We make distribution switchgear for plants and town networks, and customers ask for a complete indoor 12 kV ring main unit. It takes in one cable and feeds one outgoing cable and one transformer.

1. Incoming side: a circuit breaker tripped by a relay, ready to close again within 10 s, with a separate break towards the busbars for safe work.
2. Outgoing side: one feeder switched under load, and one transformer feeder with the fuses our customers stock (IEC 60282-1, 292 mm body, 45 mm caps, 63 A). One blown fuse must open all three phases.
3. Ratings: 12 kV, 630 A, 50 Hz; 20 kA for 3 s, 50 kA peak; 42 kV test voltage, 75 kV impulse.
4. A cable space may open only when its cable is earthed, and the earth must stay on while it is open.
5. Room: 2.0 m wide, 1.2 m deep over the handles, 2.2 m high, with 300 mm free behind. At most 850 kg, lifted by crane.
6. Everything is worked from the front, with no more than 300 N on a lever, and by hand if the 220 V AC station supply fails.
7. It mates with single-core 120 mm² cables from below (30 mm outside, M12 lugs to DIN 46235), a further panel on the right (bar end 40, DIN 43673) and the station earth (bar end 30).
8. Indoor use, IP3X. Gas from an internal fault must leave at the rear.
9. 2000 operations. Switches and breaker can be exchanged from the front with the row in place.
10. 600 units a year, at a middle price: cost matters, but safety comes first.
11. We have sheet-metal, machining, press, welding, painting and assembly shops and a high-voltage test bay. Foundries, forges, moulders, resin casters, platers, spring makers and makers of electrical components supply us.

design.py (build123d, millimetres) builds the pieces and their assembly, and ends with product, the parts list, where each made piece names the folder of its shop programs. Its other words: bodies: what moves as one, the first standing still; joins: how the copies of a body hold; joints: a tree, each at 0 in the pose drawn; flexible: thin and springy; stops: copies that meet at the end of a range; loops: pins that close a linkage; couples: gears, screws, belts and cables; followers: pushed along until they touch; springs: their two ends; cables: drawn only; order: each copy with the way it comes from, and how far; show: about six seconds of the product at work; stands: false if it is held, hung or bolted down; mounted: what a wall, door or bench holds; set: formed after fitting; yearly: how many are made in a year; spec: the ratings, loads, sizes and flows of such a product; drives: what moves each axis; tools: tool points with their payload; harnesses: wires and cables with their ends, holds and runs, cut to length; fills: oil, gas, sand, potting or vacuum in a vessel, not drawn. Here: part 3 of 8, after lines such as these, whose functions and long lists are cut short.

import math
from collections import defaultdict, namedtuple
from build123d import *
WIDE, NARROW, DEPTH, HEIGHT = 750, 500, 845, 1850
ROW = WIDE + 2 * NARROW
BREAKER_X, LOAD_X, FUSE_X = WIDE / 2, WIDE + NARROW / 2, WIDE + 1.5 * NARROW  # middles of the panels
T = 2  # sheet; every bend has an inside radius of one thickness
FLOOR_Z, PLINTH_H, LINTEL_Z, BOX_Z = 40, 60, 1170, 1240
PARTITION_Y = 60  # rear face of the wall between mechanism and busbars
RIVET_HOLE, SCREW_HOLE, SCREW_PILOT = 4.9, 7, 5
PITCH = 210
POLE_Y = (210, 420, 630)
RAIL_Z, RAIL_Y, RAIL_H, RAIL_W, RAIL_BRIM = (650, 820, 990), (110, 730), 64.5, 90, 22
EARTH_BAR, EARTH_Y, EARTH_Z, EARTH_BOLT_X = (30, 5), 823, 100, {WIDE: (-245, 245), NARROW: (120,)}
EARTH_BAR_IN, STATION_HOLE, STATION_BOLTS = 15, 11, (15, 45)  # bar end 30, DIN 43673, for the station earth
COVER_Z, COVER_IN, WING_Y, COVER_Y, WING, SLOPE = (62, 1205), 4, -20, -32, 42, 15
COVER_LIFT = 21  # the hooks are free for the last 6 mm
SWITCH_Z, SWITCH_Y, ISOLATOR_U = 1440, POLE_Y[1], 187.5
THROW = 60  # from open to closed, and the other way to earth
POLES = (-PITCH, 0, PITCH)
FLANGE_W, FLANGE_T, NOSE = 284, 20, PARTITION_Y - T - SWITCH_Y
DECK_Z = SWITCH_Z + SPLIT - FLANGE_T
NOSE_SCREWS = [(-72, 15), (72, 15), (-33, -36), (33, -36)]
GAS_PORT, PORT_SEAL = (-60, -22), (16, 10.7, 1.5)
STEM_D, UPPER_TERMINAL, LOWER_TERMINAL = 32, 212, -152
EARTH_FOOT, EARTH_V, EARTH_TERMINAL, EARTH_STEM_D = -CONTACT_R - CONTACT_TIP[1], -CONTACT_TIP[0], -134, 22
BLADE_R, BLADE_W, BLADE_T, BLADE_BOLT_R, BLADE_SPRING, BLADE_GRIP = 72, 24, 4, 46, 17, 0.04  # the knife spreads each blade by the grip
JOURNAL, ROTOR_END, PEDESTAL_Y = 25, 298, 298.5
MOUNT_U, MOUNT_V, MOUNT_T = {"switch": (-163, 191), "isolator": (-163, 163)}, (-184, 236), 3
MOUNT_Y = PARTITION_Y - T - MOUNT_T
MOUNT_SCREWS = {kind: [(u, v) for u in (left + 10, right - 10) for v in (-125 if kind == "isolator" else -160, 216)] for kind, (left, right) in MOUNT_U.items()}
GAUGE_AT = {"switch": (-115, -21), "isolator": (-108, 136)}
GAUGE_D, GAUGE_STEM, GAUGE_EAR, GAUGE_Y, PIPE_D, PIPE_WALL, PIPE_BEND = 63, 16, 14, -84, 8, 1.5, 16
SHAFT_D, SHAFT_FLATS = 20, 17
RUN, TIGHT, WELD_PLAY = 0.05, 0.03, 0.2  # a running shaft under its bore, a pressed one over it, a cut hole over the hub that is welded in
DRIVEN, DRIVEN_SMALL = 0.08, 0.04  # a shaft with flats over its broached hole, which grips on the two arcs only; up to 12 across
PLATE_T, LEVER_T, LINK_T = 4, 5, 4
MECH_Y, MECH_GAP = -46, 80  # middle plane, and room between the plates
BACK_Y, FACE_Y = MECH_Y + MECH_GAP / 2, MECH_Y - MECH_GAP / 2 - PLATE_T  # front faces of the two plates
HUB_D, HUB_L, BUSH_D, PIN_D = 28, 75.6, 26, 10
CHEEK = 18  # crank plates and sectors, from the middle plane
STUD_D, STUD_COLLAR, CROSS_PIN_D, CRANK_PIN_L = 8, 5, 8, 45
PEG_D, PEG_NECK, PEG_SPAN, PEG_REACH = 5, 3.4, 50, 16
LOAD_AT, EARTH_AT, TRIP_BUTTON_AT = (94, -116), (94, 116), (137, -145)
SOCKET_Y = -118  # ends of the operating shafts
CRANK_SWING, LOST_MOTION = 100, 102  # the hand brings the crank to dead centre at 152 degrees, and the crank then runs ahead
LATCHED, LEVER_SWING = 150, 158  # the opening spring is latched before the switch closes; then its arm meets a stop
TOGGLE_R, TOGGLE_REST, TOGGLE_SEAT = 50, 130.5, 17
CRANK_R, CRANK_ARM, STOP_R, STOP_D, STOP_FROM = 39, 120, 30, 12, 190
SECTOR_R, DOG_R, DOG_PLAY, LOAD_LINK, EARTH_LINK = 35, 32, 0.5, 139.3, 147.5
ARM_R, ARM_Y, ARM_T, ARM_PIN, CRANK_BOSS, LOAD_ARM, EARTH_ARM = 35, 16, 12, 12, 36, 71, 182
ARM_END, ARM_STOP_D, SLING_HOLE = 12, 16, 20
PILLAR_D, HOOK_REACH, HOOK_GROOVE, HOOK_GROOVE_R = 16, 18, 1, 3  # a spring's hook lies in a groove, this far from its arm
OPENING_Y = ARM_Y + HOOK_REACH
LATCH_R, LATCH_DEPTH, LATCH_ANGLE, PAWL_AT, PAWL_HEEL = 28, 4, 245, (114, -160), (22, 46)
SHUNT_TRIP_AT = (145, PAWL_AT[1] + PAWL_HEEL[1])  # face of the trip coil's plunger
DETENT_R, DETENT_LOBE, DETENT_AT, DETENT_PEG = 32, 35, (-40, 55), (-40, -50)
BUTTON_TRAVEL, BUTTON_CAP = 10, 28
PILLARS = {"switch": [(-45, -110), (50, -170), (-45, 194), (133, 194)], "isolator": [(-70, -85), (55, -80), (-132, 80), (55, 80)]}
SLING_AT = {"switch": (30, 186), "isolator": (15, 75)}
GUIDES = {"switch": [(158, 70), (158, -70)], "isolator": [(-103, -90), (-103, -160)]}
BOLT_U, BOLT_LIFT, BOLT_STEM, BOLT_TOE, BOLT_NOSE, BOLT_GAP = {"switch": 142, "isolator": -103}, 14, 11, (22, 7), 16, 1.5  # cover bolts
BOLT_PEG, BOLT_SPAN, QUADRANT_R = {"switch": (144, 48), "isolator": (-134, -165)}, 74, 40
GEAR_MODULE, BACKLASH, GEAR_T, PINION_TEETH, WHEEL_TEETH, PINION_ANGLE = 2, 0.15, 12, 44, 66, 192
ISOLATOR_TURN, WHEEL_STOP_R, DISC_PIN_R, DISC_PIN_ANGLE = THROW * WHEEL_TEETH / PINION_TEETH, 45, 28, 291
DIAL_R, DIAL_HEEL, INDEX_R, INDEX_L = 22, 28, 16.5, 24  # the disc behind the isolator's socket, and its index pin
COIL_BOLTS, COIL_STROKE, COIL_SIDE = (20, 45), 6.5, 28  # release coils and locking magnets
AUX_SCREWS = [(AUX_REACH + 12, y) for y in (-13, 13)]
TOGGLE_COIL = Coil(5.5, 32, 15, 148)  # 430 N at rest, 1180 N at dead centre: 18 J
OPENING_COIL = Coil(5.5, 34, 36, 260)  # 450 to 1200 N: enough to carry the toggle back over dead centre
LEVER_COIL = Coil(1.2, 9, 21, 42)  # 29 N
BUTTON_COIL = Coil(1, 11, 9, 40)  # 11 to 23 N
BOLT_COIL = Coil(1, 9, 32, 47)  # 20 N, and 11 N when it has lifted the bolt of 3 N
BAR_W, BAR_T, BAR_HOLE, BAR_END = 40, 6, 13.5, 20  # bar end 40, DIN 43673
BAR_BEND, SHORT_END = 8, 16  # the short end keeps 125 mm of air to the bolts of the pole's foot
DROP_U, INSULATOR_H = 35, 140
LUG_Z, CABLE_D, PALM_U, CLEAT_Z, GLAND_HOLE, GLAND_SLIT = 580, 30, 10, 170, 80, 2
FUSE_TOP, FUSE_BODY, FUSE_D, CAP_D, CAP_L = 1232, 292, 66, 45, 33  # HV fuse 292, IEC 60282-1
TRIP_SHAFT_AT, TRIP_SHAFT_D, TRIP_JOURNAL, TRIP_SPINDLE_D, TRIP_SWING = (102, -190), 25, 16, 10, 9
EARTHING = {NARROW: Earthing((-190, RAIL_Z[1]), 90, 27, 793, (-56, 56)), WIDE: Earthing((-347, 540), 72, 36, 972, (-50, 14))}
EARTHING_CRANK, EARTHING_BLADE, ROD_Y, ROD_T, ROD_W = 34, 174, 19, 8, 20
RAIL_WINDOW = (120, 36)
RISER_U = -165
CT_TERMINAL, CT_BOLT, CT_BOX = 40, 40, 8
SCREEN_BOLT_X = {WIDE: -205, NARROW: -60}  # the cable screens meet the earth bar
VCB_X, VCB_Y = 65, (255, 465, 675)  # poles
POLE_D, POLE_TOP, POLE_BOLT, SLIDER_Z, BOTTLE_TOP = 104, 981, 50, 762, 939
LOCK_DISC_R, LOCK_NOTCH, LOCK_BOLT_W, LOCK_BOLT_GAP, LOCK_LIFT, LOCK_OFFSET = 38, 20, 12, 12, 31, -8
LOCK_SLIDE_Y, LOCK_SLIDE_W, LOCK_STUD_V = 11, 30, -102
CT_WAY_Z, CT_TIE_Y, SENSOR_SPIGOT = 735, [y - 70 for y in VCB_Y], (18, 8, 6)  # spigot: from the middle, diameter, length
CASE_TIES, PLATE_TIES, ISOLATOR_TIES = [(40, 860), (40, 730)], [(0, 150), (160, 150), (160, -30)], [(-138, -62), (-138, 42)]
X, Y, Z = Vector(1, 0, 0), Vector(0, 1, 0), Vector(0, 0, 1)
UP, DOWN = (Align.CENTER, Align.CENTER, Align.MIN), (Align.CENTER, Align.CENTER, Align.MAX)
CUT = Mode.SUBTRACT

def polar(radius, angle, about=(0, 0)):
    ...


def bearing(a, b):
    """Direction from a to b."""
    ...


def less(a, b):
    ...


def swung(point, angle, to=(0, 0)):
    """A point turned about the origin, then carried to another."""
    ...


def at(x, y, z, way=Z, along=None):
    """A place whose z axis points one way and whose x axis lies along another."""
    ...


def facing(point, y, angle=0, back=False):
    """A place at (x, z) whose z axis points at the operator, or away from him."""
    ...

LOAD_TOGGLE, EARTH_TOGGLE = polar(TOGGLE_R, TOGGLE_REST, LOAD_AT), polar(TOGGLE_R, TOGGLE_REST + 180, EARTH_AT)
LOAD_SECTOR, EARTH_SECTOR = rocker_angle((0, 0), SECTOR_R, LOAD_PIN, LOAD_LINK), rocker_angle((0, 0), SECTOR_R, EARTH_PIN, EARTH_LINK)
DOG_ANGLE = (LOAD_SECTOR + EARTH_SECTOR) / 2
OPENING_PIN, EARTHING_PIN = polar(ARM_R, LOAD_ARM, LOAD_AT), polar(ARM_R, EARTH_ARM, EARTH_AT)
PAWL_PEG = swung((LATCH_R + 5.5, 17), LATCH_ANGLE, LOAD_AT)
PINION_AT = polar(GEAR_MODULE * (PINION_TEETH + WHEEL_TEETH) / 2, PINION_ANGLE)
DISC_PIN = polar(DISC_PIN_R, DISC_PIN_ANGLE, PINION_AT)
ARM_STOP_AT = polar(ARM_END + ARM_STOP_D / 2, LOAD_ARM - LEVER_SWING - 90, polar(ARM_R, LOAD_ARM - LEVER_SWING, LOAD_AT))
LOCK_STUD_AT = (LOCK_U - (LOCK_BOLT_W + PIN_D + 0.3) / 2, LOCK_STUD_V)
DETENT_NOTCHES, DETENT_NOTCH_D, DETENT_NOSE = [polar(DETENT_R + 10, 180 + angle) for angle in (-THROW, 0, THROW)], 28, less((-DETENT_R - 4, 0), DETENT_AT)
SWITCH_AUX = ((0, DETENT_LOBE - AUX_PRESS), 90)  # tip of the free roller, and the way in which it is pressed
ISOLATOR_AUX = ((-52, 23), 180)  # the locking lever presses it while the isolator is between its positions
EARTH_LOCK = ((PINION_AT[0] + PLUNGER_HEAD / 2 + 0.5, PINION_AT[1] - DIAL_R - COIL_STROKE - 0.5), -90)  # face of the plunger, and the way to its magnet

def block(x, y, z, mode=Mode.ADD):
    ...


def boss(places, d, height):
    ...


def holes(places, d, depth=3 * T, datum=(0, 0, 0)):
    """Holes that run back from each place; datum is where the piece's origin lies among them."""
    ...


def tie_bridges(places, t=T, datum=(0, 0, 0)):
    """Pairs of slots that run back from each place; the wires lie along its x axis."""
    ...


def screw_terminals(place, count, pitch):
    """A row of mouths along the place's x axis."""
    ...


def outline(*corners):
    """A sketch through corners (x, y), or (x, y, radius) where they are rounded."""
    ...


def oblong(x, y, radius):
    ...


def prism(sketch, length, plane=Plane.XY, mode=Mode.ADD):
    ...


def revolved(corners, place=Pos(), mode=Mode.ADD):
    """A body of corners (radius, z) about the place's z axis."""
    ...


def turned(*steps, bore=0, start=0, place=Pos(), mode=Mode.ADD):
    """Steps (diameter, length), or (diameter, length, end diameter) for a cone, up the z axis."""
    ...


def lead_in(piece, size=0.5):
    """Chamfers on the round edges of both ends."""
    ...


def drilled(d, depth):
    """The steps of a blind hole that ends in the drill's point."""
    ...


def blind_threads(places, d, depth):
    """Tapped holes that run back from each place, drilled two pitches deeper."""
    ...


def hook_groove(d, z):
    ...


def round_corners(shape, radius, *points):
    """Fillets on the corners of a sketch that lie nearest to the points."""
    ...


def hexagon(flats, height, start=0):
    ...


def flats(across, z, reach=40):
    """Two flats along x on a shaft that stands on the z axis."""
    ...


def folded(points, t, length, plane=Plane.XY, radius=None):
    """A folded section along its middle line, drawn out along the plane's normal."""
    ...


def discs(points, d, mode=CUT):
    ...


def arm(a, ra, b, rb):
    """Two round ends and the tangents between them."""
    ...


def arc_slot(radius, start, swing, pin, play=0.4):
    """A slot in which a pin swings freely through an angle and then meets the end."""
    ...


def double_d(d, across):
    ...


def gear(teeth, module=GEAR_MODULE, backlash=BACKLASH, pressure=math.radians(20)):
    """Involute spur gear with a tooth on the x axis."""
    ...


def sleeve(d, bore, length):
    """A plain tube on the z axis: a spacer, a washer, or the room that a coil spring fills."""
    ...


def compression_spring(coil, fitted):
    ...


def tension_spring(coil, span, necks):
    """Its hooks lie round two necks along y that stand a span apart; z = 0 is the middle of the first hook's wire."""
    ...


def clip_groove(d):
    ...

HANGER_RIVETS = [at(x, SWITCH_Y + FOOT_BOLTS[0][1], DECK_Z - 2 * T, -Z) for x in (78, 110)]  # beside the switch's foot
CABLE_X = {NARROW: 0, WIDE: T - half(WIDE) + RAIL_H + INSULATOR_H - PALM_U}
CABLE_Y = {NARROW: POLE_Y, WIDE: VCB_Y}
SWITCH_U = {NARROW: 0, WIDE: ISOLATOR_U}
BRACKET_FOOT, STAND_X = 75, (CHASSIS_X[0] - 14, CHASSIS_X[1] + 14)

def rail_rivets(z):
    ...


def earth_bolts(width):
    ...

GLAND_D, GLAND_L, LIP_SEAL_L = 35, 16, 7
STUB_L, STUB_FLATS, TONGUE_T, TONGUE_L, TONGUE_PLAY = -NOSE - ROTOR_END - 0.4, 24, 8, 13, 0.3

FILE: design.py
def make_gland_bush():
    return sleeve(GLAND_D, JOURNAL, GLAND_L)


def mounting_plate(kind):
    with BuildPart() as plate:
        with BuildSketch():
            add(oblong(MOUNT_U[kind], MOUNT_V, 5))
            discs([(0, 0)], SHAFT_D + 1)
            discs([GAS_PORT], 25)  # the valve passes, and seats on the port insert
            discs(NOSE_SCREWS, 9)
            discs(PILLARS[kind], PIN_D + WELD_PLAY)
            discs(MOUNT_SCREWS[kind], SCREW_HOLE)
        extrude(amount=MOUNT_T)
    return plate.part


def make_switch_mounting_plate():
    return mounting_plate("switch")


def make_isolator_mounting_plate():
    return mounting_plate("isolator")


VALVE_L, VALVE_THREAD, PIPE_GRIP = 23.5, 11, 8
VALVE_Y = MOUNT_Y + MOUNT_T - PORT_SEAL[2]


def make_fill_valve():
    with BuildPart() as valve:
        hexagon(19, VALVE_L)
        Cylinder(5, VALVE_THREAD, align=DOWN)
        boss([at(0, -8, VALVE_L / 2, -Y)], 10, 14)  # capped filling nipple
        holes([Pos(0, 0, VALVE_L)], PIPE_D, PIPE_GRIP)
        holes([Pos(0, 0, VALVE_L)], 5, 40)
    return valve.part


def pipe_run(kind):
    """From the fill valve forward along z, across, and on to the gauge."""
    u, v = less(GAUGE_AT[kind], GAS_PORT)
    return [(0, 0, 0), (0, 0, 30), (u, v, 30), (u, v, VALVE_Y - VALVE_L - GAUGE_Y + 2 * PIPE_GRIP)]


def gauge_pipe(kind):
    with BuildPart() as pipe:
        with BuildLine():
            FilletPolyline(*pipe_run(kind), radius=PIPE_BEND)
        with BuildSketch():
            Circle(PIPE_D / 2)
            Circle(PIPE_D / 2 - PIPE_WALL, mode=CUT)
        sweep()
    return pipe.part


def make_switch_gauge_pipe():
    return gauge_pipe("switch")


def make_isolator_gauge_pipe():
    return gauge_pipe("isolator")


def make_gas_gauge():
    with BuildPart() as gauge:
        revolved([(0, 0), (GAUGE_STEM / 2, 0), (GAUGE_STEM / 2, 18), (GAUGE_D / 2 - 1, 18, 3), (GAUGE_D / 2 - 1, 38), (GAUGE_D / 2, 38), (GAUGE_D / 2, 49, 4), (24, 49, 1), (24, 42), (0, 42)])
        holes([at(0, 0, 0, -Z)], PIPE_D, PIPE_GRIP)
    return gauge.part


def make_gauge_dial():
    with BuildPart() as dial:
        turned((48, 1), (7, 2))
        with BuildSketch(Plane.XY.offset(1)):
            arm(polar(7, 240), 1.5, polar(20, 60), 0.5)
            with PolarLocations(21, 9, -45, 270, endpoint=True):
                Rectangle(4, 0.8)
        extrude(amount=0.6)
    return dial.part


# ---- Switch mechanisms; flat pieces lie in XY as seen from the front

def aux_screws(tip, angle):
    return [swung(screw, angle, tip) for screw in AUX_SCREWS]


def coil_screws(face, angle=0):
    return [polar(x, angle, face) for x in COIL_BOLTS]


def bolt_anchor(kind):
    return polar(BOLT_SPAN, 90, BOLT_PEG[kind])


def mechanism_plate(shape, shafts, kind, studs, *more, ties=()):
    """More are further holes, each kind as (places, diameter)."""
    with BuildPart() as plate:
        with BuildSketch():
            add(shape)
            for points, d in ((shafts, BUSH_D), (PILLARS[kind], 8.5), (STOP_PINS[kind], 8.2), (studs, STUD_D), *more):
                discs(points, d)
        extrude(amount=PLATE_T)
        if ties:
            tie_bridges([at(*point, PLATE_T, Z, Y) for point in ties], PLATE_T)
    return plate.part


SWITCH_SHAFTS, ISOLATOR_SHAFTS = [(0, 0), LOAD_AT, EARTH_AT], [(0, 0), PINION_AT]
STOP_PINS = {
    "switch": [polar(STOP_R, TOGGLE_REST + STOP_FROM, LOAD_AT), polar(STOP_R, TOGGLE_REST + 180 - STOP_FROM - CRANK_SWING, EARTH_AT)],
    "isolator": [(WHEEL_STOP_R, 0)],
}
DETENT_ANCHOR, PAWL_ANCHOR = polar(PEG_SPAN, 0, DETENT_PEG), polar(PEG_SPAN, 135, PAWL_PEG)
SWITCH_PLATE, ISOLATOR_PLATE = ((-60, 172), (-181, 206), 10), ((-150, 70), (-114, 95), 10)
SHAFT_SEAT = (SHAFT_D - RUN - DRIVEN, SHAFT_FLATS)  # broached hole of what is pressed onto a shaft's flats


def rear_plate(shape, shafts, kind, studs, *more):
    """The sling goes through it and through the foot of the switch."""
    return mechanism_plate(shape, shafts, kind, [*GUIDES[kind], *studs], ([bolt_anchor(kind)], PEG_D), ([SLING_AT[kind]], SLING_HOLE), *more)


def make_switch_rear_plate():
    return rear_plate(oblong(*SWITCH_PLATE), SWITCH_SHAFTS, "switch", [], ([TRIP_BUTTON_AT], 8.3), ([ARM_STOP_AT], ARM_PIN + WELD_PLAY))


def make_switch_front_plate():
    """An ear at the right carries the trip coil, and one at the left steadies the gauge."""
    (left, right), (low, top), r = SWITCH_PLATE
    ear, v, (gauge_u, gauge_v) = SHUNT_TRIP_AT[0] + COIL_BOLTS[1] + 12, SHUNT_TRIP_AT[1], GAUGE_AT["switch"]
    stay = [(u, gauge_v + side * GAUGE_EAR, 8) for side in (1, -1) for u in (left, gauge_u - GAUGE_EAR)[::side]]
    shape = outline((left, low, r), (right, low, r), (right, v - 18, 5), (ear, v - 18, 5), (ear, v + 18, 5), (right, v + 18, 5), (right, top, r), (left, top, r), *stay)
    return mechanism_plate(shape, SWITCH_SHAFTS, "switch", [DETENT_AT, PAWL_AT], ([DETENT_ANCHOR, PAWL_ANCHOR], PEG_D), ([TRIP_BUTTON_AT], 8.3),
                           (coil_screws(SHUNT_TRIP_AT) + aux_screws(*SWITCH_AUX), 5.5), ([GAUGE_AT["switch"]], GAUGE_STEM + 0.5), ties=PLATE_TIES)


def make_isolator_rear_plate():
    """An apron at the left guides the cover bolt."""
    (left, right), (low, top), r = ISOLATOR_PLATE
    u, v = GUIDES["isolator"][1]
    shape = outline((left, v - 14, r), (u + 16, v - 14, r), (u + 16, low, r), (right, low, r), (right, top, r), (left, top, r))
    return rear_plate(shape, ISOLATOR_SHAFTS, "isolator", [LOCK_STUD_AT])


def make_isolator_front_plate():
    """An ear at the top steadies the gauge."""
    (left, right), (low, top), r = ISOLATOR_PLATE
    gauge_u, gauge_v = GAUGE_AT["isolator"]
    stay = [(gauge_u + side * GAUGE_EAR, v, 8) for side in (1, -1) for v in (top, gauge_v + GAUGE_EAR)[::side]]
    shape = outline((left, low, r), (right, low, r), (right, top, r), *stay, (left, top, r))
    return mechanism_plate(shape, ISOLATOR_SHAFTS, "isolator", [DETENT_AT], ([DETENT_ANCHOR], PEG_D),
                           (coil_screws(*EARTH_LOCK) + aux_screws(*ISOLATOR_AUX), 5.5), ([GAUGE_AT["isolator"]], GAUGE_STEM + 0.5), ties=ISOLATOR_TIES)


def make_mechanism_pillar(anchor=False):
    """Its spigot is plug welded in the mounting plate; the anchor pillar holds the opening spring."""
    length = MOUNT_Y - BACK_Y - PLATE_T
    with BuildPart() as post:
        turned((PIN_D, T), (PILLAR_D, length), start=-T)
        lead_in(post)
        blind_threads([Pos(0, 0, length)], 8, 15)
        if anchor:
            hook_groove(PILLAR_D, MOUNT_Y - OPENING_Y)
    return post.part


def make_plate_spacer():
    with BuildPart() as spacer:
        turned((14, MECH_GAP), bore=9)
        lead_in(spacer, 0.3)
    return spacer.part


def make_stop_pin():
    with BuildPart() as pin:
        turned((8, PLATE_T), (STOP_D, MECH_GAP - 0.2), (8, PLATE_T), start=-PLATE_T)
        lead_in(pin)
    return pin.part


def make_pivot_stud():
    with BuildPart() as stud:
        turned((STUD_D + TIGHT, PLATE_T), (16, STUD_COLLAR), (PIN_D - RUN, LEVER_T + 0.2), clip_groove(8), (PIN_D - RUN, 2), start=-PLATE_T)
        lead_in(stud, 0.4)
    return stud.part


def make_link_pin():
    with BuildPart() as pin:
        turned((PIN_D + TIGHT, LEVER_T), (PIN_D - RUN, LINK_T + 0.7), clip_groove(8), (PIN_D - RUN, 6.25))
        lead_in(pin, 0.4)
    return pin.part


def make_pressed_pin(length):
    with BuildPart() as pin:
        turned((PIN_D + TIGHT, length))
        lead_in(pin)
    return pin.part


def cross_hole(z):
    holes([at(HUB_D, 0, z, X)], CROSS_PIN_D, 2 * HUB_D)


FRONT_SEAT = MECH_Y - FACE_Y + STUD_COLLAR  # shoulder for the discs in front of the front plate
SLEEVE_L, DOG_PIN_Z, JOURNAL_PIN_Z = HUB_L / 2 - CHEEK, 11, -10
VANE_SEAT = FRONT_SEAT + LEVER_T + SLEEVE_L


def make_main_shaft():
    """z = 0 is the mechanism's middle plane."""
    rear, front = MECH_Y - PARTITION_Y + T - TONGUE_L, VANE_SEAT + T - 0.5
    with BuildPart() as shaft:
        turned((SHAFT_D - RUN, front - rear), start=rear)
        lead_in(shaft)
        flats(TONGUE_T - TONGUE_PLAY, (rear, rear + TONGUE_L + 0.5))
        flats(SHAFT_FLATS, (FRONT_SEAT, VANE_SEAT + T))
        cross_hole(DOG_PIN_Z)
        blind_threads([Pos(0, 0, front)], 5, 10)
    return shaft.part


def make_operating_shaft(through=True):
    """The lever goes over the flats at the front end; the short kind ends in the middle of its crank's hub."""
    rear, front = (MECH_Y - ARM_Y) * through, MECH_Y - SOCKET_Y
    with BuildPart() as shaft:
        turned((SHAFT_D - RUN, front - rear), start=rear)
        lead_in(shaft, 1)
        if through:
            flats(SHAFT_FLATS, (rear, rear + ARM_T))
        flats(SHAFT_FLATS, (FRONT_SEAT, front))
        cross_hole(DOG_PIN_Z)
    return shaft.part


def make_crank_journal():
    """It is pinned in the earth crank's hub, so that the toggle spring throws the lower earthing switch too."""
    rear = MECH_Y - ARM_Y
    with BuildPart() as shaft:
        turned((SHAFT_D - RUN, -rear - 0.5), start=rear)
        lead_in(shaft, 1)
        flats(SHAFT_FLATS, (rear, rear + ARM_T))
        cross_hole(JOURNAL_PIN_Z)
    return shaft.part


PIN_SLOT, PIN_SLOT_ANGLES, PIN_SEAT_D = (13.5, 8.6), (-31, 0, 31), 8.2
PIN_SEATS = [Rot(0, 0, side * (LOST_MOTION - 0.8) / 2) * at(HUB_D / 2, 0, DOG_PIN_Z, X) for side in (-1, 1)]
JOURNAL_SEAT = Rot(0, 0, LOST_MOTION / 2) * at(HUB_D / 2, 0, JOURNAL_PIN_Z, X)


def make_crank_hub(journal=False):
    """The shaft's cross pin has its lost motion in the slot, and bears in one of the two holes at its ends."""
    with BuildPart() as hub:
        turned((HUB_D, HUB_L), bore=SHAFT_D, start=-HUB_L / 2)
        lead_in(hub)
        holes(PIN_SEATS, PIN_SEAT_D, HUB_D)
        for angle in PIN_SLOT_ANGLES:
            with BuildSketch(Plane.YZ.rotated((0, 0, angle))):
                with Locations((0, DOG_PIN_Z)):
                    SlotOverall(*PIN_SLOT)
            extrude(amount=HUB_D, both=True, mode=CUT)
        if journal:
            holes([JOURNAL_SEAT], CROSS_PIN_D, HUB_D)
    return hub.part


def make_crank_plate():
    link = polar(CRANK_R, CRANK_ARM)
    with BuildPart() as crank:
        with BuildSketch():
            Circle(STOP_R + 2)
            arm((0, 0), 24, (TOGGLE_R, 0), 11)
            arm((0, 0), 24, link, 11)
            arc_slot(STOP_R, STOP_FROM, CRANK_SWING, STOP_D)
            discs([(0, 0)], HUB_D + WELD_PLAY)
            discs([(TOGGLE_R, 0), link], PIN_D)
        extrude(amount=LEVER_T)
    return crank.part


def spring_guide(d, length, bore=0):
    """The crank pin goes through the head at z = 0."""
    with BuildPart() as guide:
        turned((TOGGLE_COIL.outer, 10 + TOGGLE_SEAT), (d, length - TOGGLE_SEAT), start=-10)
        if bore:
            turned(*drilled(bore, length - 25), place=at(0, 0, length, -Z), mode=CUT)
        lead_in(guide)
        holes([at(0, HUB_D, 0, Y)], PIN_D + 0.1, 2 * HUB_D)
    return guide.part


def make_spring_rod():
    return spring_guide(13.8, 100)


def make_spring_tube():
    return spring_guide(19, 105, 14)


def make_toggle_spring():
    return compression_spring(TOGGLE_COIL, math.dist(LOAD_TOGGLE, EARTH_TOGGLE) - 2 * TOGGLE_SEAT)


def link_bar(length, pin=PIN_D, width=14, t=LINK_T):
    with BuildPart() as link:
        with BuildSketch():
            arm((0, 0), width / 2, (length, 0), width / 2)
            discs([(0, 0), (length, 0)], 2 * pin, Mode.ADD)
            discs([(0, 0), (length, 0)], pin)
        extrude(amount=t)
    return link.part


def make_closing_link():
    return link_bar(LOAD_LINK)


def make_earth_link():
    return link_bar(EARTH_LINK)


def make_sector():
    """It swings through twice the throw and takes the dog along for the second half only, after dead centre."""
    end = DOG_ANGLE - LOAD_SECTOR
    with BuildPart() as sector:
        with BuildSketch():
            Circle(DOG_R + 12)
            Polygon((0, 0), *[polar(90, a) for a in (0, 45, 90, end + 22)], align=None, mode=Mode.INTERSECT)
            arm((0, 0), 20, (SECTOR_R, 0), 11)
            arc_slot(DOG_R, end - THROW - DOG_PLAY, THROW + 2 * DOG_PLAY, PIN_D)
            discs([(0, 0)], BUSH_D + WELD_PLAY)
            discs([(SECTOR_R, 0)], PIN_D)
        extrude(amount=LEVER_T)
    return sector.part


def make_shaft_sleeve():
    with BuildPart() as hub:
        turned((BUSH_D, SLEEVE_L), bore=SHAFT_D)
        lead_in(hub)
    return hub.part


def pinned_hub(length):
    with BuildPart() as hub:
        turned((HUB_D, length), bore=SHAFT_D, start=-length / 2)
        lead_in(hub)
        cross_hole(DOG_PIN_Z)
    return hub.part


def make_dog_hub():
    return pinned_hub(2 * CHEEK - 0.2)


def make_gear_hub():
    return pinned_hub(HUB_L)


def make_dog_arm():
    with BuildPart() as dog:
        with BuildSketch():
            arm((0, 0), 23, (DOG_R - 5, 0), 13)  # its tip passes under the toggle spring
            discs([(0, 0)], HUB_D + WELD_PLAY)
            discs([(DOG_R, 0)], PIN_D)
        extrude(amount=8)
    return dog.part


def make_spring_arm():
    with BuildPart() as lever:
        with BuildSketch():
            arm((0, 0), CRANK_BOSS / 2, (ARM_R, 0), ARM_END)
            add(double_d(*SHAFT_SEAT), mode=CUT)
            discs([(ARM_R, 0)], ARM_PIN)
        extrude(amount=ARM_T)
    return lever.part


def make_arm_pin():
    """It carries the earthing rod; z = 0 is the face of its arm."""
    with BuildPart() as pin:
        turned((ARM_PIN + TIGHT, ARM_T), (16, ROD_Y - ARM_Y - 0.2), (ARM_PIN - RUN, ROD_T + 0.4), clip_groove(9), (ARM_PIN - RUN, 2.5), start=-ARM_T)
        lead_in(pin)
    return pin.part


def make_arm_stop():
    """It is plug welded in the rear plate, whose back is z = 0, and keeps the spring arm short of dead centre."""
    with BuildPart() as stop:
        turned((ARM_PIN, T), (ARM_STOP_D, ARM_Y - BACK_Y - PLATE_T - 2), start=-T)
        lead_in(stop)
    return stop.part


HOOK_PIN_SEAT, HOOK_NECKS = 7, (PILLAR_D - 2 * HOOK_GROOVE, ARM_PIN - 2 * HOOK_GROOVE)


def make_hook_pin():
    """It is plug welded in its arm, whose face is z = 0."""
    with BuildPart() as pin:
        turned((ARM_PIN - RUN, HOOK_PIN_SEAT), (ARM_PIN, HOOK_REACH + 6), start=-HOOK_PIN_SEAT)
        lead_in(pin)
        hook_groove(ARM_PIN, HOOK_REACH)
    return pin.part


def make_opening_spring():
    return tension_spring(OPENING_COIL, math.dist(OPENING_PIN, PILLARS["switch"][-1]), HOOK_NECKS)


LATCH_TOOTH = LATCH_ANGLE + LATCHED - LOAD_ARM


def make_latch_disc():
    """Its tooth comes under the pawl when the switch is closed."""
    floor = LATCH_R - LATCH_DEPTH - 2
    with BuildPart() as disc:
        with BuildSketch() as shape:
            Circle(LATCH_R)
            Polygon(*[swung(p, LATCH_TOOTH) for p in ((floor, 0), (LATCH_R + 2, 0), (LATCH_R + 2, 20), (floor + 3, 20))], align=None, mode=CUT)
            round_corners(shape, 2.2, swung((floor, 0), LATCH_TOOTH))
            add(double_d(*SHAFT_SEAT), mode=CUT)
        extrude(amount=LEVER_T)
    return disc.part


def make_trip_pawl():
    """A prop on the latch disc, a tail on the button's cone with a heel for the trip coil, and a leg for the fuse trip.

    The prop ends in an arc about the pivot, so that it lifts without winding the opening spring.
    """
    button = bearing(PAWL_AT, TRIP_BUTTON_AT)
    tip, *prop = [swung(p, LATCH_ANGLE, less(LOAD_AT, PAWL_AT)) for p in ((LATCH_R, 0), (LATCH_R, -1), (LATCH_R + 9, -1), (LATCH_R + 14, 36), (LATCH_R, 36))]
    with BuildPart() as pawl:
        with BuildSketch():
            Polygon(*prop, align=None)
            Circle(math.hypot(*tip), mode=Mode.INTERSECT)
            Circle(10)
            arm(swung((0, 4), button), 5, swung((17, 11), button), 4)
            arm(swung((17, 11), button), 4, swung((31, 11), button), 4)
            arm(swung((31, 11), button), 4, PAWL_HEEL, 4)
            arm((0, 0), 4, (0, -18), 4)
            discs([(0, 0)], PIN_D)
            discs([less(PAWL_PEG, PAWL_AT)], PEG_D)
        extrude(amount=LEVER_T)
    return pawl.part


BUTTON_SPRING, CONE, BUTTON_SEAT, CAP_H, CAP_WALL = 30, (8, 10, 15), (8, 10), 20, 2.5


def make_trip_rod():
    """z = 0 is the front face of the rear plate; the cone lifts the pawl."""
    with BuildPart() as rod:
        turned((8, PLATE_T + 2 + BUTTON_SPRING), clip_groove(6), (8, MECH_GAP - BUTTON_SPRING - 1.5), clip_groove(6), (8, PLATE_T + BUTTON_TRAVEL - 0.2), CONE, (15, 5.2), BUTTON_SEAT, start=-PLATE_T - 2)
        lead_in(rod)
    return rod.part

def cap_socket(height):
    """The boss inside a moulded cap, which is pressed on its rod down to the step."""
    d, depth = BUTTON_SEAT
    turned((d + 3.2, height, d + 3.8))
    turned((d + 0.8, 2.5, d + 0.7), (d + 0.7, 0.5, d - 0.08), (d - 0.08, depth - 3), (d - 1, height - depth, d - 1.3), mode=CUT)


def make_trip_button():
    with BuildPart() as cap:
        for inset, radius, mode in ((0, 3, Mode.ADD), (CAP_WALL, 0.8, CUT)):
            with BuildSketch():
                RectangleRounded(BUTTON_CAP - 2 * inset, BUTTON_CAP - 2 * inset, radius)
            extrude(amount=CAP_H - inset, taper=1, mode=mode)
        fillet(cap.edges().group_by(Axis.Z)[-1], 1.5)
        cap_socket(CAP_H - CAP_WALL)
    return cap.part


def make_button_spring():
    return compression_spring(BUTTON_COIL, BUTTON_SPRING)


def make_lever_spring():
    return tension_spring(LEVER_COIL, PEG_SPAN, (PEG_NECK, PEG_NECK))


def make_bolt_spring():
    return tension_spring(BOLT_COIL, BOLT_SPAN, (PEG_NECK, PEG_NECK))


def make_detent_cam():
    """Three notches for the locking lever, and a lobe that works the auxiliary switch when the blades are closed."""
    with BuildPart() as cam:
        with BuildSketch():
            arm((0, 0), DETENT_R, polar(DETENT_LOBE - 15, SWITCH_AUX[1] - THROW), 15)
            discs(DETENT_NOTCHES, DETENT_NOTCH_D)
            add(double_d(*SHAFT_SEAT), mode=CUT)
        extrude(amount=LEVER_T)
    return cam.part


def make_locking_lever():
    """Its nose lies in the detent cam and keeps the main shaft still while the spring is being loaded."""
    knee, peg = less((-DETENT_R - 12, 0), DETENT_AT), less(DETENT_PEG, DETENT_AT)
    with BuildPart() as lever:
        with BuildSketch():
            arm((0, 0), 10, knee, 9)
            arm(knee, 9, peg, 7)
            discs([DETENT_NOSE], 16, Mode.ADD)
            discs([(0, 0)], PIN_D)
            discs([peg], PEG_D)
        extrude(amount=LEVER_T)
    return lever.part


def make_socket_shutter():
    """It covers the earthing socket while the switch is closed, and the load socket while it is earthed."""
    reach = math.hypot(*LOAD_AT) + 16
    with BuildPart() as vane:
        with BuildSketch():
            Circle(24)
            add(outline((0, -12), (reach - 50, -12, 10), (reach - 36, -38, 6), (reach, -38, 12), (reach, 38, 12), (reach - 36, 38, 6), (reach - 50, 12, 10), (0, 12)))
            add(double_d(SHAFT_D + 0.1, SHAFT_FLATS + 0.1), mode=CUT)
        extrude(amount=T)
    return vane.part


def make_position_pointer():
    with BuildPart() as pointer:
        with BuildSketch():
            RectangleRounded(32, 11, 2)
            discs([(0, 0)], 5.5)
        extrude(amount=T)
    return pointer.part


def bolt_pin(kind):
    return BOLT_U[kind], COVER_Z[1] - SWITCH_Z + COVER_LIFT - BOLT_LIFT + PEG_D / 2


def cover_bolt(kind, corners):
    """The cap of the cable cover lies between its toe and its pin. Its nose stands under the quadrant until the switch is earthed, and then rises into the quadrant's way back."""
    u, under, (toe, high) = BOLT_U[kind], COVER_Z[1] - T - SWITCH_Z, BOLT_TOE
    with BuildPart() as slide:
        with BuildSketch():
            add(outline((u - BOLT_STEM / 2, under), (u + BOLT_STEM / 2, under), *corners))
            with Locations((u, under - high / 2)):
                RectangleRounded(toe, high, 1.5)
            with Locations(*[(x, y - BOLT_LIFT / 2) for x, y in GUIDES[kind]]):
                SlotOverall(BOLT_LIFT + PIN_D, PIN_D + 0.3, rotation=90, mode=CUT)
            discs([BOLT_PEG[kind], bolt_pin(kind)], PEG_D)
        extrude(amount=LEVER_T)
    return slide.part


def bolt_nose(shaft, root):
    """From the right to the left, under an operating shaft."""
    tip = shaft[1] - QUADRANT_R - BOLT_GAP
    return [(shaft[0] + side * BOLT_NOSE / 2, v, 1.5) for side in (1, -1) for v in (root, tip)[::side]]


def make_switch_cover_bolt():
    u, stem, guide, v = BOLT_U["switch"], BOLT_STEM / 2, GUIDES["switch"][0][0], BOLT_PEG["switch"][1]
    *nose, (left, *_) = bolt_nose(EARTH_AT, v + 11)
    return cover_bolt("switch", [(u + stem, -186, 5), (guide + 11, -172, 5), (guide + 11, 83, 5), (guide - 11, 83, 5), (guide - 11, v + 11, 3), *nose,
                                 (left, v - 11, 8), (guide - 11, v - 11, 5), (guide - 11, -170, 3), (u - stem, -180, 3)])


def make_isolator_cover_bolt():
    u, stem, (peg, v), top = BOLT_U["isolator"], BOLT_STEM / 2, BOLT_PEG["isolator"], GUIDES["isolator"][0][1] + 11
    *nose, (left, *_) = bolt_nose(PINION_AT, top)
    return cover_bolt("isolator", [(u + stem, -187, 3), (u + 12, -187, 3), (u + 12, top, 3), *nose, (left, v + 8, 3), (peg - 8, v + 8, 5), (peg - 8, v - 8, 5), (left, -187, 3), (u - stem, -187, 3)])


def make_cover_quadrant(swing):
    """It lies as it does when earthed, to the left of the bolt's nose; its rim covers the nose through the rest of the swing."""
    edge = -BOLT_NOSE / 2 - 1
    with BuildPart() as quadrant:
        with BuildSketch():
            Circle(QUADRANT_R)
            Polygon((0, 0), (edge, edge), (edge, -2 * QUADRANT_R), *[polar(2 * QUADRANT_R, 255 - swing * k / 3) for k in (1, 2, 3)], align=None, mode=Mode.INTERSECT)
            Circle(HUB_D / 2 + 7)
            discs([(0, 0)], HUB_D + WELD_PLAY)
        extrude(amount=LEVER_T)
    return quadrant.part


def make_isolator_pinion():
    with BuildPart() as pinion:
        with BuildSketch():
            add(gear(PINION_TEETH))
            discs([(0, 0)], HUB_D + WELD_PLAY)
        extrude(amount=GEAR_T)
    return pinion.part


def make_isolator_wheel():
    with BuildPart() as wheel:
        with BuildSketch():
            add(gear(WHEEL_TEETH))
            discs([(0, 0)], HUB_D + WELD_PLAY)
            arc_slot(WHEEL_STOP_R, -PINION_ANGLE - THROW, 2 * THROW, STOP_D)
        extrude(amount=GEAR_T)
    return wheel.part


def make_interlock_disc():
    """A notch stands over the bolt when the isolator is open, closed or earthed. The pin of the earthing rod passes dead centre between open and closed."""
    with BuildPart() as disc:
        with BuildSketch():
            Circle(LOCK_DISC_R)
            with PolarLocations(LOCK_DISC_R, 3, 180, 180, endpoint=True):
                with Locations((0, LOCK_OFFSET)):
                    RectangleRounded(2 * LOCK_NOTCH, LOCK_BOLT_W + 1.5, 2, mode=CUT)
            add(double_d(*SHAFT_SEAT), mode=CUT)
            discs([less(DISC_PIN, PINION_AT)], ARM_PIN)
        extrude(amount=ARM_T)
    return disc.part


def make_isolator_dial():
    """Its pin shows the position in the door's hole; its heel meets the locking magnet on the way to earth."""
    with BuildPart() as dial:
        with BuildSketch():
            Circle(DIAL_HEEL)
            Rectangle(DIAL_HEEL, DIAL_HEEL, align=(Align.MAX, Align.MAX), mode=Mode.INTERSECT)
            Circle(DIAL_R)
            add(double_d(*SHAFT_SEAT), mode=CUT)
            discs([(0, INDEX_R)], PEG_D)
        extrude(amount=LEVER_T)
    return dial.part


def make_guide_stud():
    """The fork of the interlock bolt runs in its neck; z = 0 is the back of the rear plate."""
    with BuildPart() as stud:
        turned((STUD_D + TIGHT, PLATE_T), (16, LOCK_SLIDE_Y - BACK_Y - PLATE_T - 0.2), (PIN_D, LINK_T + 0.4), (16, 3), start=-PLATE_T)
        lead_in(stud, 0.4)
    return stud.part


# ---- Conductors and cable compartments

def bent_bar(points, bolts, width=BAR_W, t=BAR_T, small=(), tapped=()):
    """A bar along a middle line (x, z); bolts, small and tapped are the places of its holes for M12, for M8, and tapped M8."""
    with BuildPart() as bar:
        folded(points, t, width, Plane.XZ.offset(-width / 2), BAR_BEND)
        for places, d in ((bolts, BAR_HOLE), (small, 9), (tapped, 8)):
            if places:
                with Locations(*places):
                    Cylinder(d / 2, t + 1, mode=CUT)
    return bar.part


def flat_bar(length, stations, d, width=BAR_W, t=BAR_T, tapped=()):
    with BuildPart() as bar:
        block(length, (-width / 2, width / 2), (0, t))
        holes([Pos(x, 0, t) for x in stations], d, t)
        if tapped:
            holes([Pos(x, 0, t) for x in tapped], 8, t)
    return bar.part


BUS_X = (BREAKER_X + ISOLATOR_U, LOAD_X, FUSE_X)
EXTENSION_X = FUSE_X + 70
PANELS = (("breaker", WIDE, BREAKER_X), ("load", NARROW, LOAD_X), ("fuse", NARROW, FUSE_X))
SOCKET_Z = SWITCH_Z + LOWER_TERMINAL
DROP, PALM = DROP_U + BAR_T / 2, PALM_U + BAR_T / 2
CLIP_Z = (FUSE_TOP - CAP_L / 2, FUSE_TOP - FUSE_BODY - 1.5 * CAP_L)
CABLE_END = [(DROP, 120), (PALM, 80), (PALM, -BAR_END)]  # from the cable's bolt
CABLE_END_HOLES = [at(PALM, 0, 0, X), at(DROP, 0, RAIL_Z[1] - LUG_Z, X)]
POST_X = CABLE_X[WIDE] + PALM_U  # faces of the transformers and insulators in the breaker panel
ARRESTER_H, BRIDGE_Z, STRAP_T = 200, 900, 3
ARRESTER_X = POST_X - INSULATOR_H + ARRESTER_H
STRAP_BOLT_X, SLIDER_REACH = ARRESTER_X + 24, 65
TONGUE_Y, KNIFE_REACH = EARTHING[NARROW].knife, 154  # the knives end this far from the earthing shaft


def make_busbar():
    """Its right end is a bar end 40, DIN 43673, for a further panel."""
    stations = [x - BUS_X[0] for x in (*BUS_X, EXTENSION_X - BAR_END, EXTENSION_X + BAR_END)]
    return flat_bar((-BAR_END, stations[-1] + BAR_END), stations, BAR_HOLE)


def make_dropper():
    top = SOCKET_Z - LUG_Z - BAR_T / 2
    return bent_bar([(-BAR_END, top), (DROP, top), *CABLE_END], [Pos(0, 0, top), *CABLE_END_HOLES])


def make_upper_fuse_bar():
    clip = CLIP_Z[0] - SOCKET_Z
    return bent_bar([(-BAR_END, -BAR_T / 2), (DROP, -BAR_T / 2), (DROP, clip - BAR_END)], [Pos(0, 0, -BAR_T / 2)], tapped=[at(DROP, 0, clip, X)])


def make_lower_fuse_bar():
    clip = CLIP_Z[1] - LUG_Z
    return bent_bar([(DROP, clip + BAR_END), *CABLE_END], CABLE_END_HOLES, tapped=[at(DROP, 0, clip, X)])


def make_earthing_tongue():
    """Its z is the product's y."""
    return bent_bar([(-BAR_T / 2, -BAR_END), (-BAR_T / 2, TONGUE_Y), (EARTHING[NARROW].axis[0] + KNIFE_REACH - DROP_U, TONGUE_Y)], [at(-BAR_T / 2, 0, 0, X)])


def make_upper_breaker_link():
    span, top = math.hypot(ISOLATOR_U - VCB_X, VCB_Y[0] - POLE_Y[0]), SOCKET_Z - POLE_TOP - BAR_T / 2
    return bent_bar([(-BAR_END, BAR_T / 2), (26, BAR_T / 2), (26, 70), (span - DROP, 190), (span - DROP, top), (span + BAR_END, top)], [Pos(0, 0, BAR_T / 2), Pos(span, 0, top)])


def make_lower_breaker_link():
    """From the pole's lower terminal over to the current transformer."""
    face = VCB_X - SLIDER_REACH
    x, top, bolt = POST_X - face + BAR_T / 2, BRIDGE_Z - SLIDER_Z, RAIL_Z[1] + CT_TERMINAL - SLIDER_Z
    return bent_bar([(-BAR_T / 2, -SHORT_END), (-BAR_T / 2, 32), (-61, top), (x, top), (x, bolt - BAR_END)], [at(-BAR_T / 2, 0, 0, X), at(x, 0, bolt, X)], tapped=[Pos(STRAP_BOLT_X - face, 0, top)])


def make_arrester_strap():
    foot, bolt = BRIDGE_Z + BAR_T / 2 + STRAP_T / 2 - RAIL_Z[2], STRAP_BOLT_X - ARRESTER_X
    return bent_bar([(STRAP_T / 2, 13), (STRAP_T / 2, foot), (bolt + 13, foot)], [], 25, STRAP_T, [at(STRAP_T / 2, 0, 0, X), Pos(bolt, 0, foot)])


def make_cable_bar():
    """A wing beside the lug is bent back into the knife of the lower earthing switch."""
    stations, (axis, _, knife, *_) = [0, RAIL_Z[0] - LUG_Z, RAIL_Z[1] - CT_TERMINAL - LUG_Z], EARTHING[WIDE]
    low = axis[1] - LUG_Z - EARTHING_BLADE_W / 2
    with BuildPart() as bar:
        block((-BAR_END, stations[-1] + BAR_END), (-BAR_W / 2, BAR_W / 2), (0, BAR_T))
        folded([(-PALM_U - 4, BAR_T / 2), (-knife, BAR_T / 2), (-knife, axis[0] + KNIFE_REACH - POST_X)], BAR_T, BAR_END - low, Plane.YZ.offset(low), 1.5 * BAR_T)
        holes([Pos(x, 0, BAR_T) for x in stations], BAR_HOLE, BAR_T)
    return bar.part


def make_earth_bar():
    """Each end is a bar end 30, DIN 43673: the left one takes the station earth."""
    stations = [x + u for _, width, x in PANELS for u in (*[place.position.X for place in earth_bolts(width)], SWITCH_U[width] + RISER_U)]
    ends, t = (EARTH_BAR_IN, ROW - EARTH_BAR_IN), EARTH_BAR[1]
    with BuildPart() as bar:
        add(flat_bar(ends, stations, 9, *EARTH_BAR, [x + SCREEN_BOLT_X[width] for _, width, x in PANELS]))
        holes([Pos(end + way * x, 0, t) for end, way in zip(ends, (1, -1)) for x in STATION_BOLTS], STATION_HOLE, t)
    return bar.part


def make_earth_riser():
    rise = SWITCH_Z + EARTH_V - EARTH_Z
    return flat_bar((-12, rise + 12), [0, rise], 9, *EARTH_BAR)


def make_earth_comb():
    """It joins the three earth terminals of a switch; its z is the product's y, from the middle pole."""
    width, t = EARTH_BAR
    rear, bolt = EARTH_Y + t / 2 - SWITCH_Y, RISER_U - EARTH_TERMINAL
    return bent_bar([(-t / 2, -PITCH - 15), (-t / 2, rear), (bolt - 15, rear)], [], width, t, [*[at(-t / 2, 0, y, X) for y in POLES], Pos(bolt, 0, rear)])


def make_rail(width):
    """A top hat on the inside of a side wall, which is x = 0; y = 0 is the middle pole."""
    side, brim, start = 1 if width == WIDE else -1, RAIL_W / 2 + RAIL_BRIM, RAIL_Y[0] - 20 - CABLE_Y[width][1]
    upper = [(RAIL_H - T / 2, RAIL_W / 2 - T / 2), (T / 2, RAIL_W / 2 - T / 2), (T / 2, brim)]
    length = RAIL_Y[1] - RAIL_Y[0] + 40
    with BuildPart() as rail:
        folded([(side * x, -z) for x, z in upper[::-1]] + [(side * x, z) for x, z in upper], T, length, Plane.XZ.offset(-start - length))
        holes([at(side * RAIL_H, y + more, 0, X * side) for y in POLES for more in ((-CT_BOLT, 0, CT_BOLT) if width == WIDE else (0,))], 13)
        holes([at(side * RAIL_H, y - SENSOR_SPIGOT[0], 0, X * side) for y in POLES], SENSOR_SPIGOT[1] + 1)
        holes([at(side * T, y - CABLE_Y[width][1], z, X * side) for y, z in rail_rivets(0)], RIVET_HOLE)
        with BuildSketch():  # windows underneath, for a spanner and a screwdriver
            with Locations(*[(side * (RAIL_H - 4 * T - RAIL_WINDOW[1] / 2), y) for y in POLES]):
                RectangleRounded(*RAIL_WINDOW, 8, rotation=90)
        extrude(amount=-RAIL_W / 2, mode=CUT)
    return rail.part


def shedded(core, shed, height, count, margin):
    """The outline (radius, z) of a post with sheds between plain ends."""
    pitch = (height - 2 * margin) / count
    sheds = [corner for k in range(count) for z in [margin + (k + 0.5) * pitch] for corner in ((core / 2, z - 5), (shed / 2, z - 2), (shed / 2, z + 1), (core / 2, z + 5))]
    return [(0, 0), (core / 2, 0), *sheds, (core / 2, height), (0, height)]


def make_sensing_insulator():
    with BuildPart() as post:
        revolved(shedded(56, 80, INSULATOR_H, 6, 16))
        boss([at(-SENSOR_SPIGOT[0], 0, 0, -Z)], *SENSOR_SPIGOT[1:])  # the terminal of the sensing wire reaches through the rail
        holes([at(0, 0, 0, -Z), Pos(0, 0, INSULATOR_H)], 12, 26)
    return post.part


def make_surge_arrester():
    with BuildPart() as arrester:
        revolved(shedded(50, 92, ARRESTER_H, 6, 18))
        holes([at(0, 0, 0, -Z)], 12, 26)
        holes([Pos(0, 0, ARRESTER_H)], 8, 16)
    return arrester.part


def make_current_transformer():
    """It stands on z = 0; its primary terminals lie along y."""
    with BuildPart() as body:
        prism(oblong((-65, 65), (-80, 80), 16), INSULATOR_H - 10)
        fillet(body.edges().group_by(Axis.Z)[-1], 12)
        for y in (-CT_TERMINAL, CT_TERMINAL):
            block((-21, 21), (y - 21, y + 21), (INSULATOR_H - 10, INSULATOR_H))
        block((-35, 35), (-98, -80), (CT_BOX, 42))  # secondary terminal box
        screw_terminals(at(0, CT_WAY_Z - RAIL_Z[1], CT_BOX, -Z), 2, 16)
        holes([at(x, 0, 0, -Z) for x in (-CT_BOLT, CT_BOLT)] + [Pos(0, y, INSULATOR_H) for y in (-CT_TERMINAL, CT_TERMINAL)], 12, 26)
    return body.part


CABLE_TOP, CONDUCTOR_D, SADDLE_SCREW = LUG_Z - 75, 15.5, 30


def make_cable_tail():
    with BuildPart() as cable:
        sheds = [step for _ in range(3) for step in ((38, 30), (70, 3), (70, 12, 38))]
        turned((CABLE_D, 230), (CABLE_D, 15, 42), (42, 70), (42, 10, 38), *sheds, (38, CABLE_TOP - 480), (38, 20, 26), (CONDUCTOR_D, 35))
    return cable.part


def make_cable_lug():  # lug M12, DIN 46235
    start = CABLE_TOP - LUG_Z
    with BuildPart() as lug:
        turned((2 * PALM_U, 42), (2 * PALM_U, 10, 12), start=start)
        prism(outline((-6, start + 36), (6, start + 36), (15, -18), (15, 17, 10), (-15, 17, 10), (-15, -18)), BAR_T, Plane.YZ.offset(PALM_U - BAR_T))
        holes([at(PALM_U, 0, 0, X)], 13)
        holes([at(0, 0, start, -Z)], CONDUCTOR_D, 36)
    return lug.part


def make_cable_cone():
    """It is slit, and goes round the cable once that stands in the floor."""
    with BuildPart() as cone:
        revolved([(GLAND_HOLE / 2 - 4, -T - 3), (GLAND_HOLE / 2, -T - 3), (GLAND_HOLE / 2 + 1, -T), (GLAND_HOLE / 2, -T), (GLAND_HOLE / 2, 0), (47, 0), (47, 3), (40, 3), (19, 32),
                  (CABLE_D / 2 - 0.5, 32), (CABLE_D / 2 - 0.5, 28), (GLAND_HOLE / 2 - 4, 0)])
        block((0, GLAND_HOLE), (-0.25, 0.25), (-GLAND_HOLE, GLAND_HOLE), CUT)
    return cone.part


def make_cable_bracket():
    web, cleat, length = CABLE_D / 2 + T / 2, CLEAT_Z - FLOOR_Z, 2 * PITCH + 100
    with BuildPart() as bracket:
        folded([(BRACKET_FOOT + 13, T / 2), (BRACKET_FOOT - 17, T / 2), (BRACKET_FOOT - 17, 60), (web, 100), (web, cleat + 25)], T, length, Plane.XZ.offset(-length / 2))
        holes([Pos(BRACKET_FOOT, y, T) for y in (-PITCH, PITCH)], SCREW_HOLE)
        holes([at(CABLE_D / 2, y + side * SADDLE_SCREW, cleat, -X) for y in POLES for side in (-1, 1)], SCREW_PILOT)
    return bracket.part


def make_cable_saddle():
    r = CABLE_D / 2
    with BuildPart() as saddle:
        with BuildSketch():
            Circle(r + T)
            Rectangle(r, 2 * (r + T), align=(Align.MIN, Align.CENTER))
            with Locations((r - T / 2, 0)):
                Rectangle(T, 2 * SADDLE_SCREW + 20)
            Circle(r, mode=CUT)
            Rectangle(2 * r, 2 * r, align=(Align.MIN, Align.CENTER), mode=CUT)
        extrude(amount=12, both=True)
        holes([at(r, y, 0, X) for y in (-SADDLE_SCREW, SADDLE_SCREW)], SCREW_HOLE)
    return saddle.part


def make_fuse_body():
    with BuildPart() as body:
        revolved([(0, 0), (FUSE_D / 2, 0, 6), (FUSE_D / 2, FUSE_BODY, 6), (0, FUSE_BODY)])
    return body.part


def make_fuse_cap(striker=0):
    with BuildPart() as cap:
        revolved([(0, 0), (CAP_D / 2, 0), (CAP_D / 2, CAP_L, 2), (0, CAP_L)])
        if striker:
            turned((10, striker), start=CAP_L)
    return cap.part


CLIP_T, CLIP_GRIP = 0.8, 0.2  # each jaw stands this much inside the cap that it presses on


def make_fuse_clip():  # HV clips 292
    r, leg = CAP_D / 2 - CLIP_GRIP, 11
    with BuildPart() as clip:
        with BuildSketch():
            for more, mode in ((CLIP_T, Mode.ADD), (0, CUT)):
                Circle(r + more, mode=mode)
                add(oblong((0, DROP_U - CLIP_T + more), (-leg - more, leg + more), 2 + more), mode=mode)
            Polygon((0, 0), polar(60, 118), (-60, 0), polar(60, -118), align=None, mode=CUT)
            for side in (-1, 1):
                arm(polar(r + 0.6 * CLIP_T, side * 117), CLIP_T / 2, polar(r + 7, side * 123), CLIP_T / 2)  # lead-in
        extrude(amount=13, both=True)
        holes([at(DROP_U, 0, 0, X)], 8.5)
    return clip.part


TRIP_FLAP_T, TRIP_SEAT, HANGER_Y = 8, 9, SWITCH_Y - NOSE + 13  # flap and shaft give 2 mm under the 25 N that lift the pawl
TRIP_END = FACE_Y - STUD_COLLAR - LEVER_T
STRIKER = SWITCH_Z + TRIP_SHAFT_AT[1] - TRIP_SEAT - TRIP_FLAP_T - FUSE_TOP
TRIP_FLAP_Y = (-PITCH - 12, PITCH + 42)
TRIP_SHAFT_Y, TRIP_SOCKET, TRIP_FLATS = PARTITION_Y + 0.3, 30, 8


def make_trip_shaft():
    """It insulates the fuses' strikers from the mechanism; z runs rearward from the partition, and the flap lies on the flat."""
    with BuildPart() as shaft:
        turned((TRIP_SHAFT_D, HANGER_Y - 0.3 - TRIP_SHAFT_Y), (TRIP_JOURNAL, 7))
        lead_in(shaft)
        turned(*drilled(TRIP_SPINDLE_D + 0.1, TRIP_SOCKET + 1), mode=CUT)
        block((-TRIP_SHAFT_D, TRIP_SHAFT_D), (TRIP_SEAT, TRIP_SHAFT_D), [SWITCH_Y + y + room - TRIP_SHAFT_Y for y, room in zip(TRIP_FLAP_Y, (-0.5, 0.5))], CUT)
    return shaft.part


def make_trip_spindle():
    """It is bonded into the trip shaft and carries the finger; z runs rearward."""
    with BuildPart() as spindle:
        turned((TRIP_SPINDLE_D, TRIP_SHAFT_Y + TRIP_SOCKET - TRIP_END))
        lead_in(spindle)
        flats(TRIP_FLATS, (0, LEVER_T))
    return spindle.part


def make_trip_flap():
    spine = TRIP_SHAFT_AT[0]
    with BuildPart() as flap:
        with BuildSketch() as shape:
            add(oblong((spine - 14, spine + 8), TRIP_FLAP_Y, 2))
            with Locations(*[(0, y) for y in POLES]):
                add(outline((spine, 24), (spine, 42), (-12, 42, 8), (-12, -12, 6), (12, -12, 6), (12, 24, 4)))
            round_corners(shape, 4, *[(spine - 14, y + edge) for y in POLES for edge in (24, 42)][:-1])
        extrude(amount=TRIP_FLAP_T)
    return flap.part


def make_trip_finger():
    with BuildPart() as finger:
        with BuildSketch():
            Circle(7.5)
            arm((0, 3), 3.5, (2.8, 15), 3)
            add(double_d(TRIP_SPINDLE_D - DRIVEN_SMALL, TRIP_FLATS), mode=CUT)
        extrude(amount=LEVER_T)
    return finger.part


def make_trip_hanger():
    """It is riveted under the deck, beside the switch's foot; the origin is under the deck."""
    u, v = TRIP_SHAFT_AT[0], TRIP_SHAFT_AT[1] + SWITCH_Z - DECK_Z + T
    with BuildPart() as hanger:
        folded([(32, -T / 2), (T / 2, -T / 2), (T / 2, v - 18)], T, 56, Plane.YZ.offset(u - 36))
        prism(outline((-56, -20), (40, -20, 10), (u - 20, v - 19), (-56, v - 19)), T, Plane.XZ.offset(-T), CUT)
        holes([facing((u, v), 0)], TRIP_JOURNAL + 0.3)
        holes(HANGER_RIVETS, RIVET_HOLE, datum=(0, HANGER_Y, DECK_Z - T))
    return hanger.part


BEARING_Y = [y + 22 for y in RAIL_Y]  # front faces of the earthing switch's brackets
EARTHING_TAIL = BEARING_Y[1] + 9.8
EARTHING_END, EARTHING_SHAFT_D, CARRIER_BOLTS, EARTHING_SPRING_R = ROD_Y - 0.2 - ROD_T, 25, (38, 60), 136
EARTHING_BLADE_W, BLADE_BEVEL, BEVEL_ANGLE, JAW_SPACER = 30, 2.5, 30, (10, 6.4, 5.5)  # the spacer holds the jaws open against their spring
JAW_HALF, SHORTING_R, BRAID_LEAN = BAR_T / 2 + BLADE_T, 17, -20  # the braid leaves at this angle to its blade
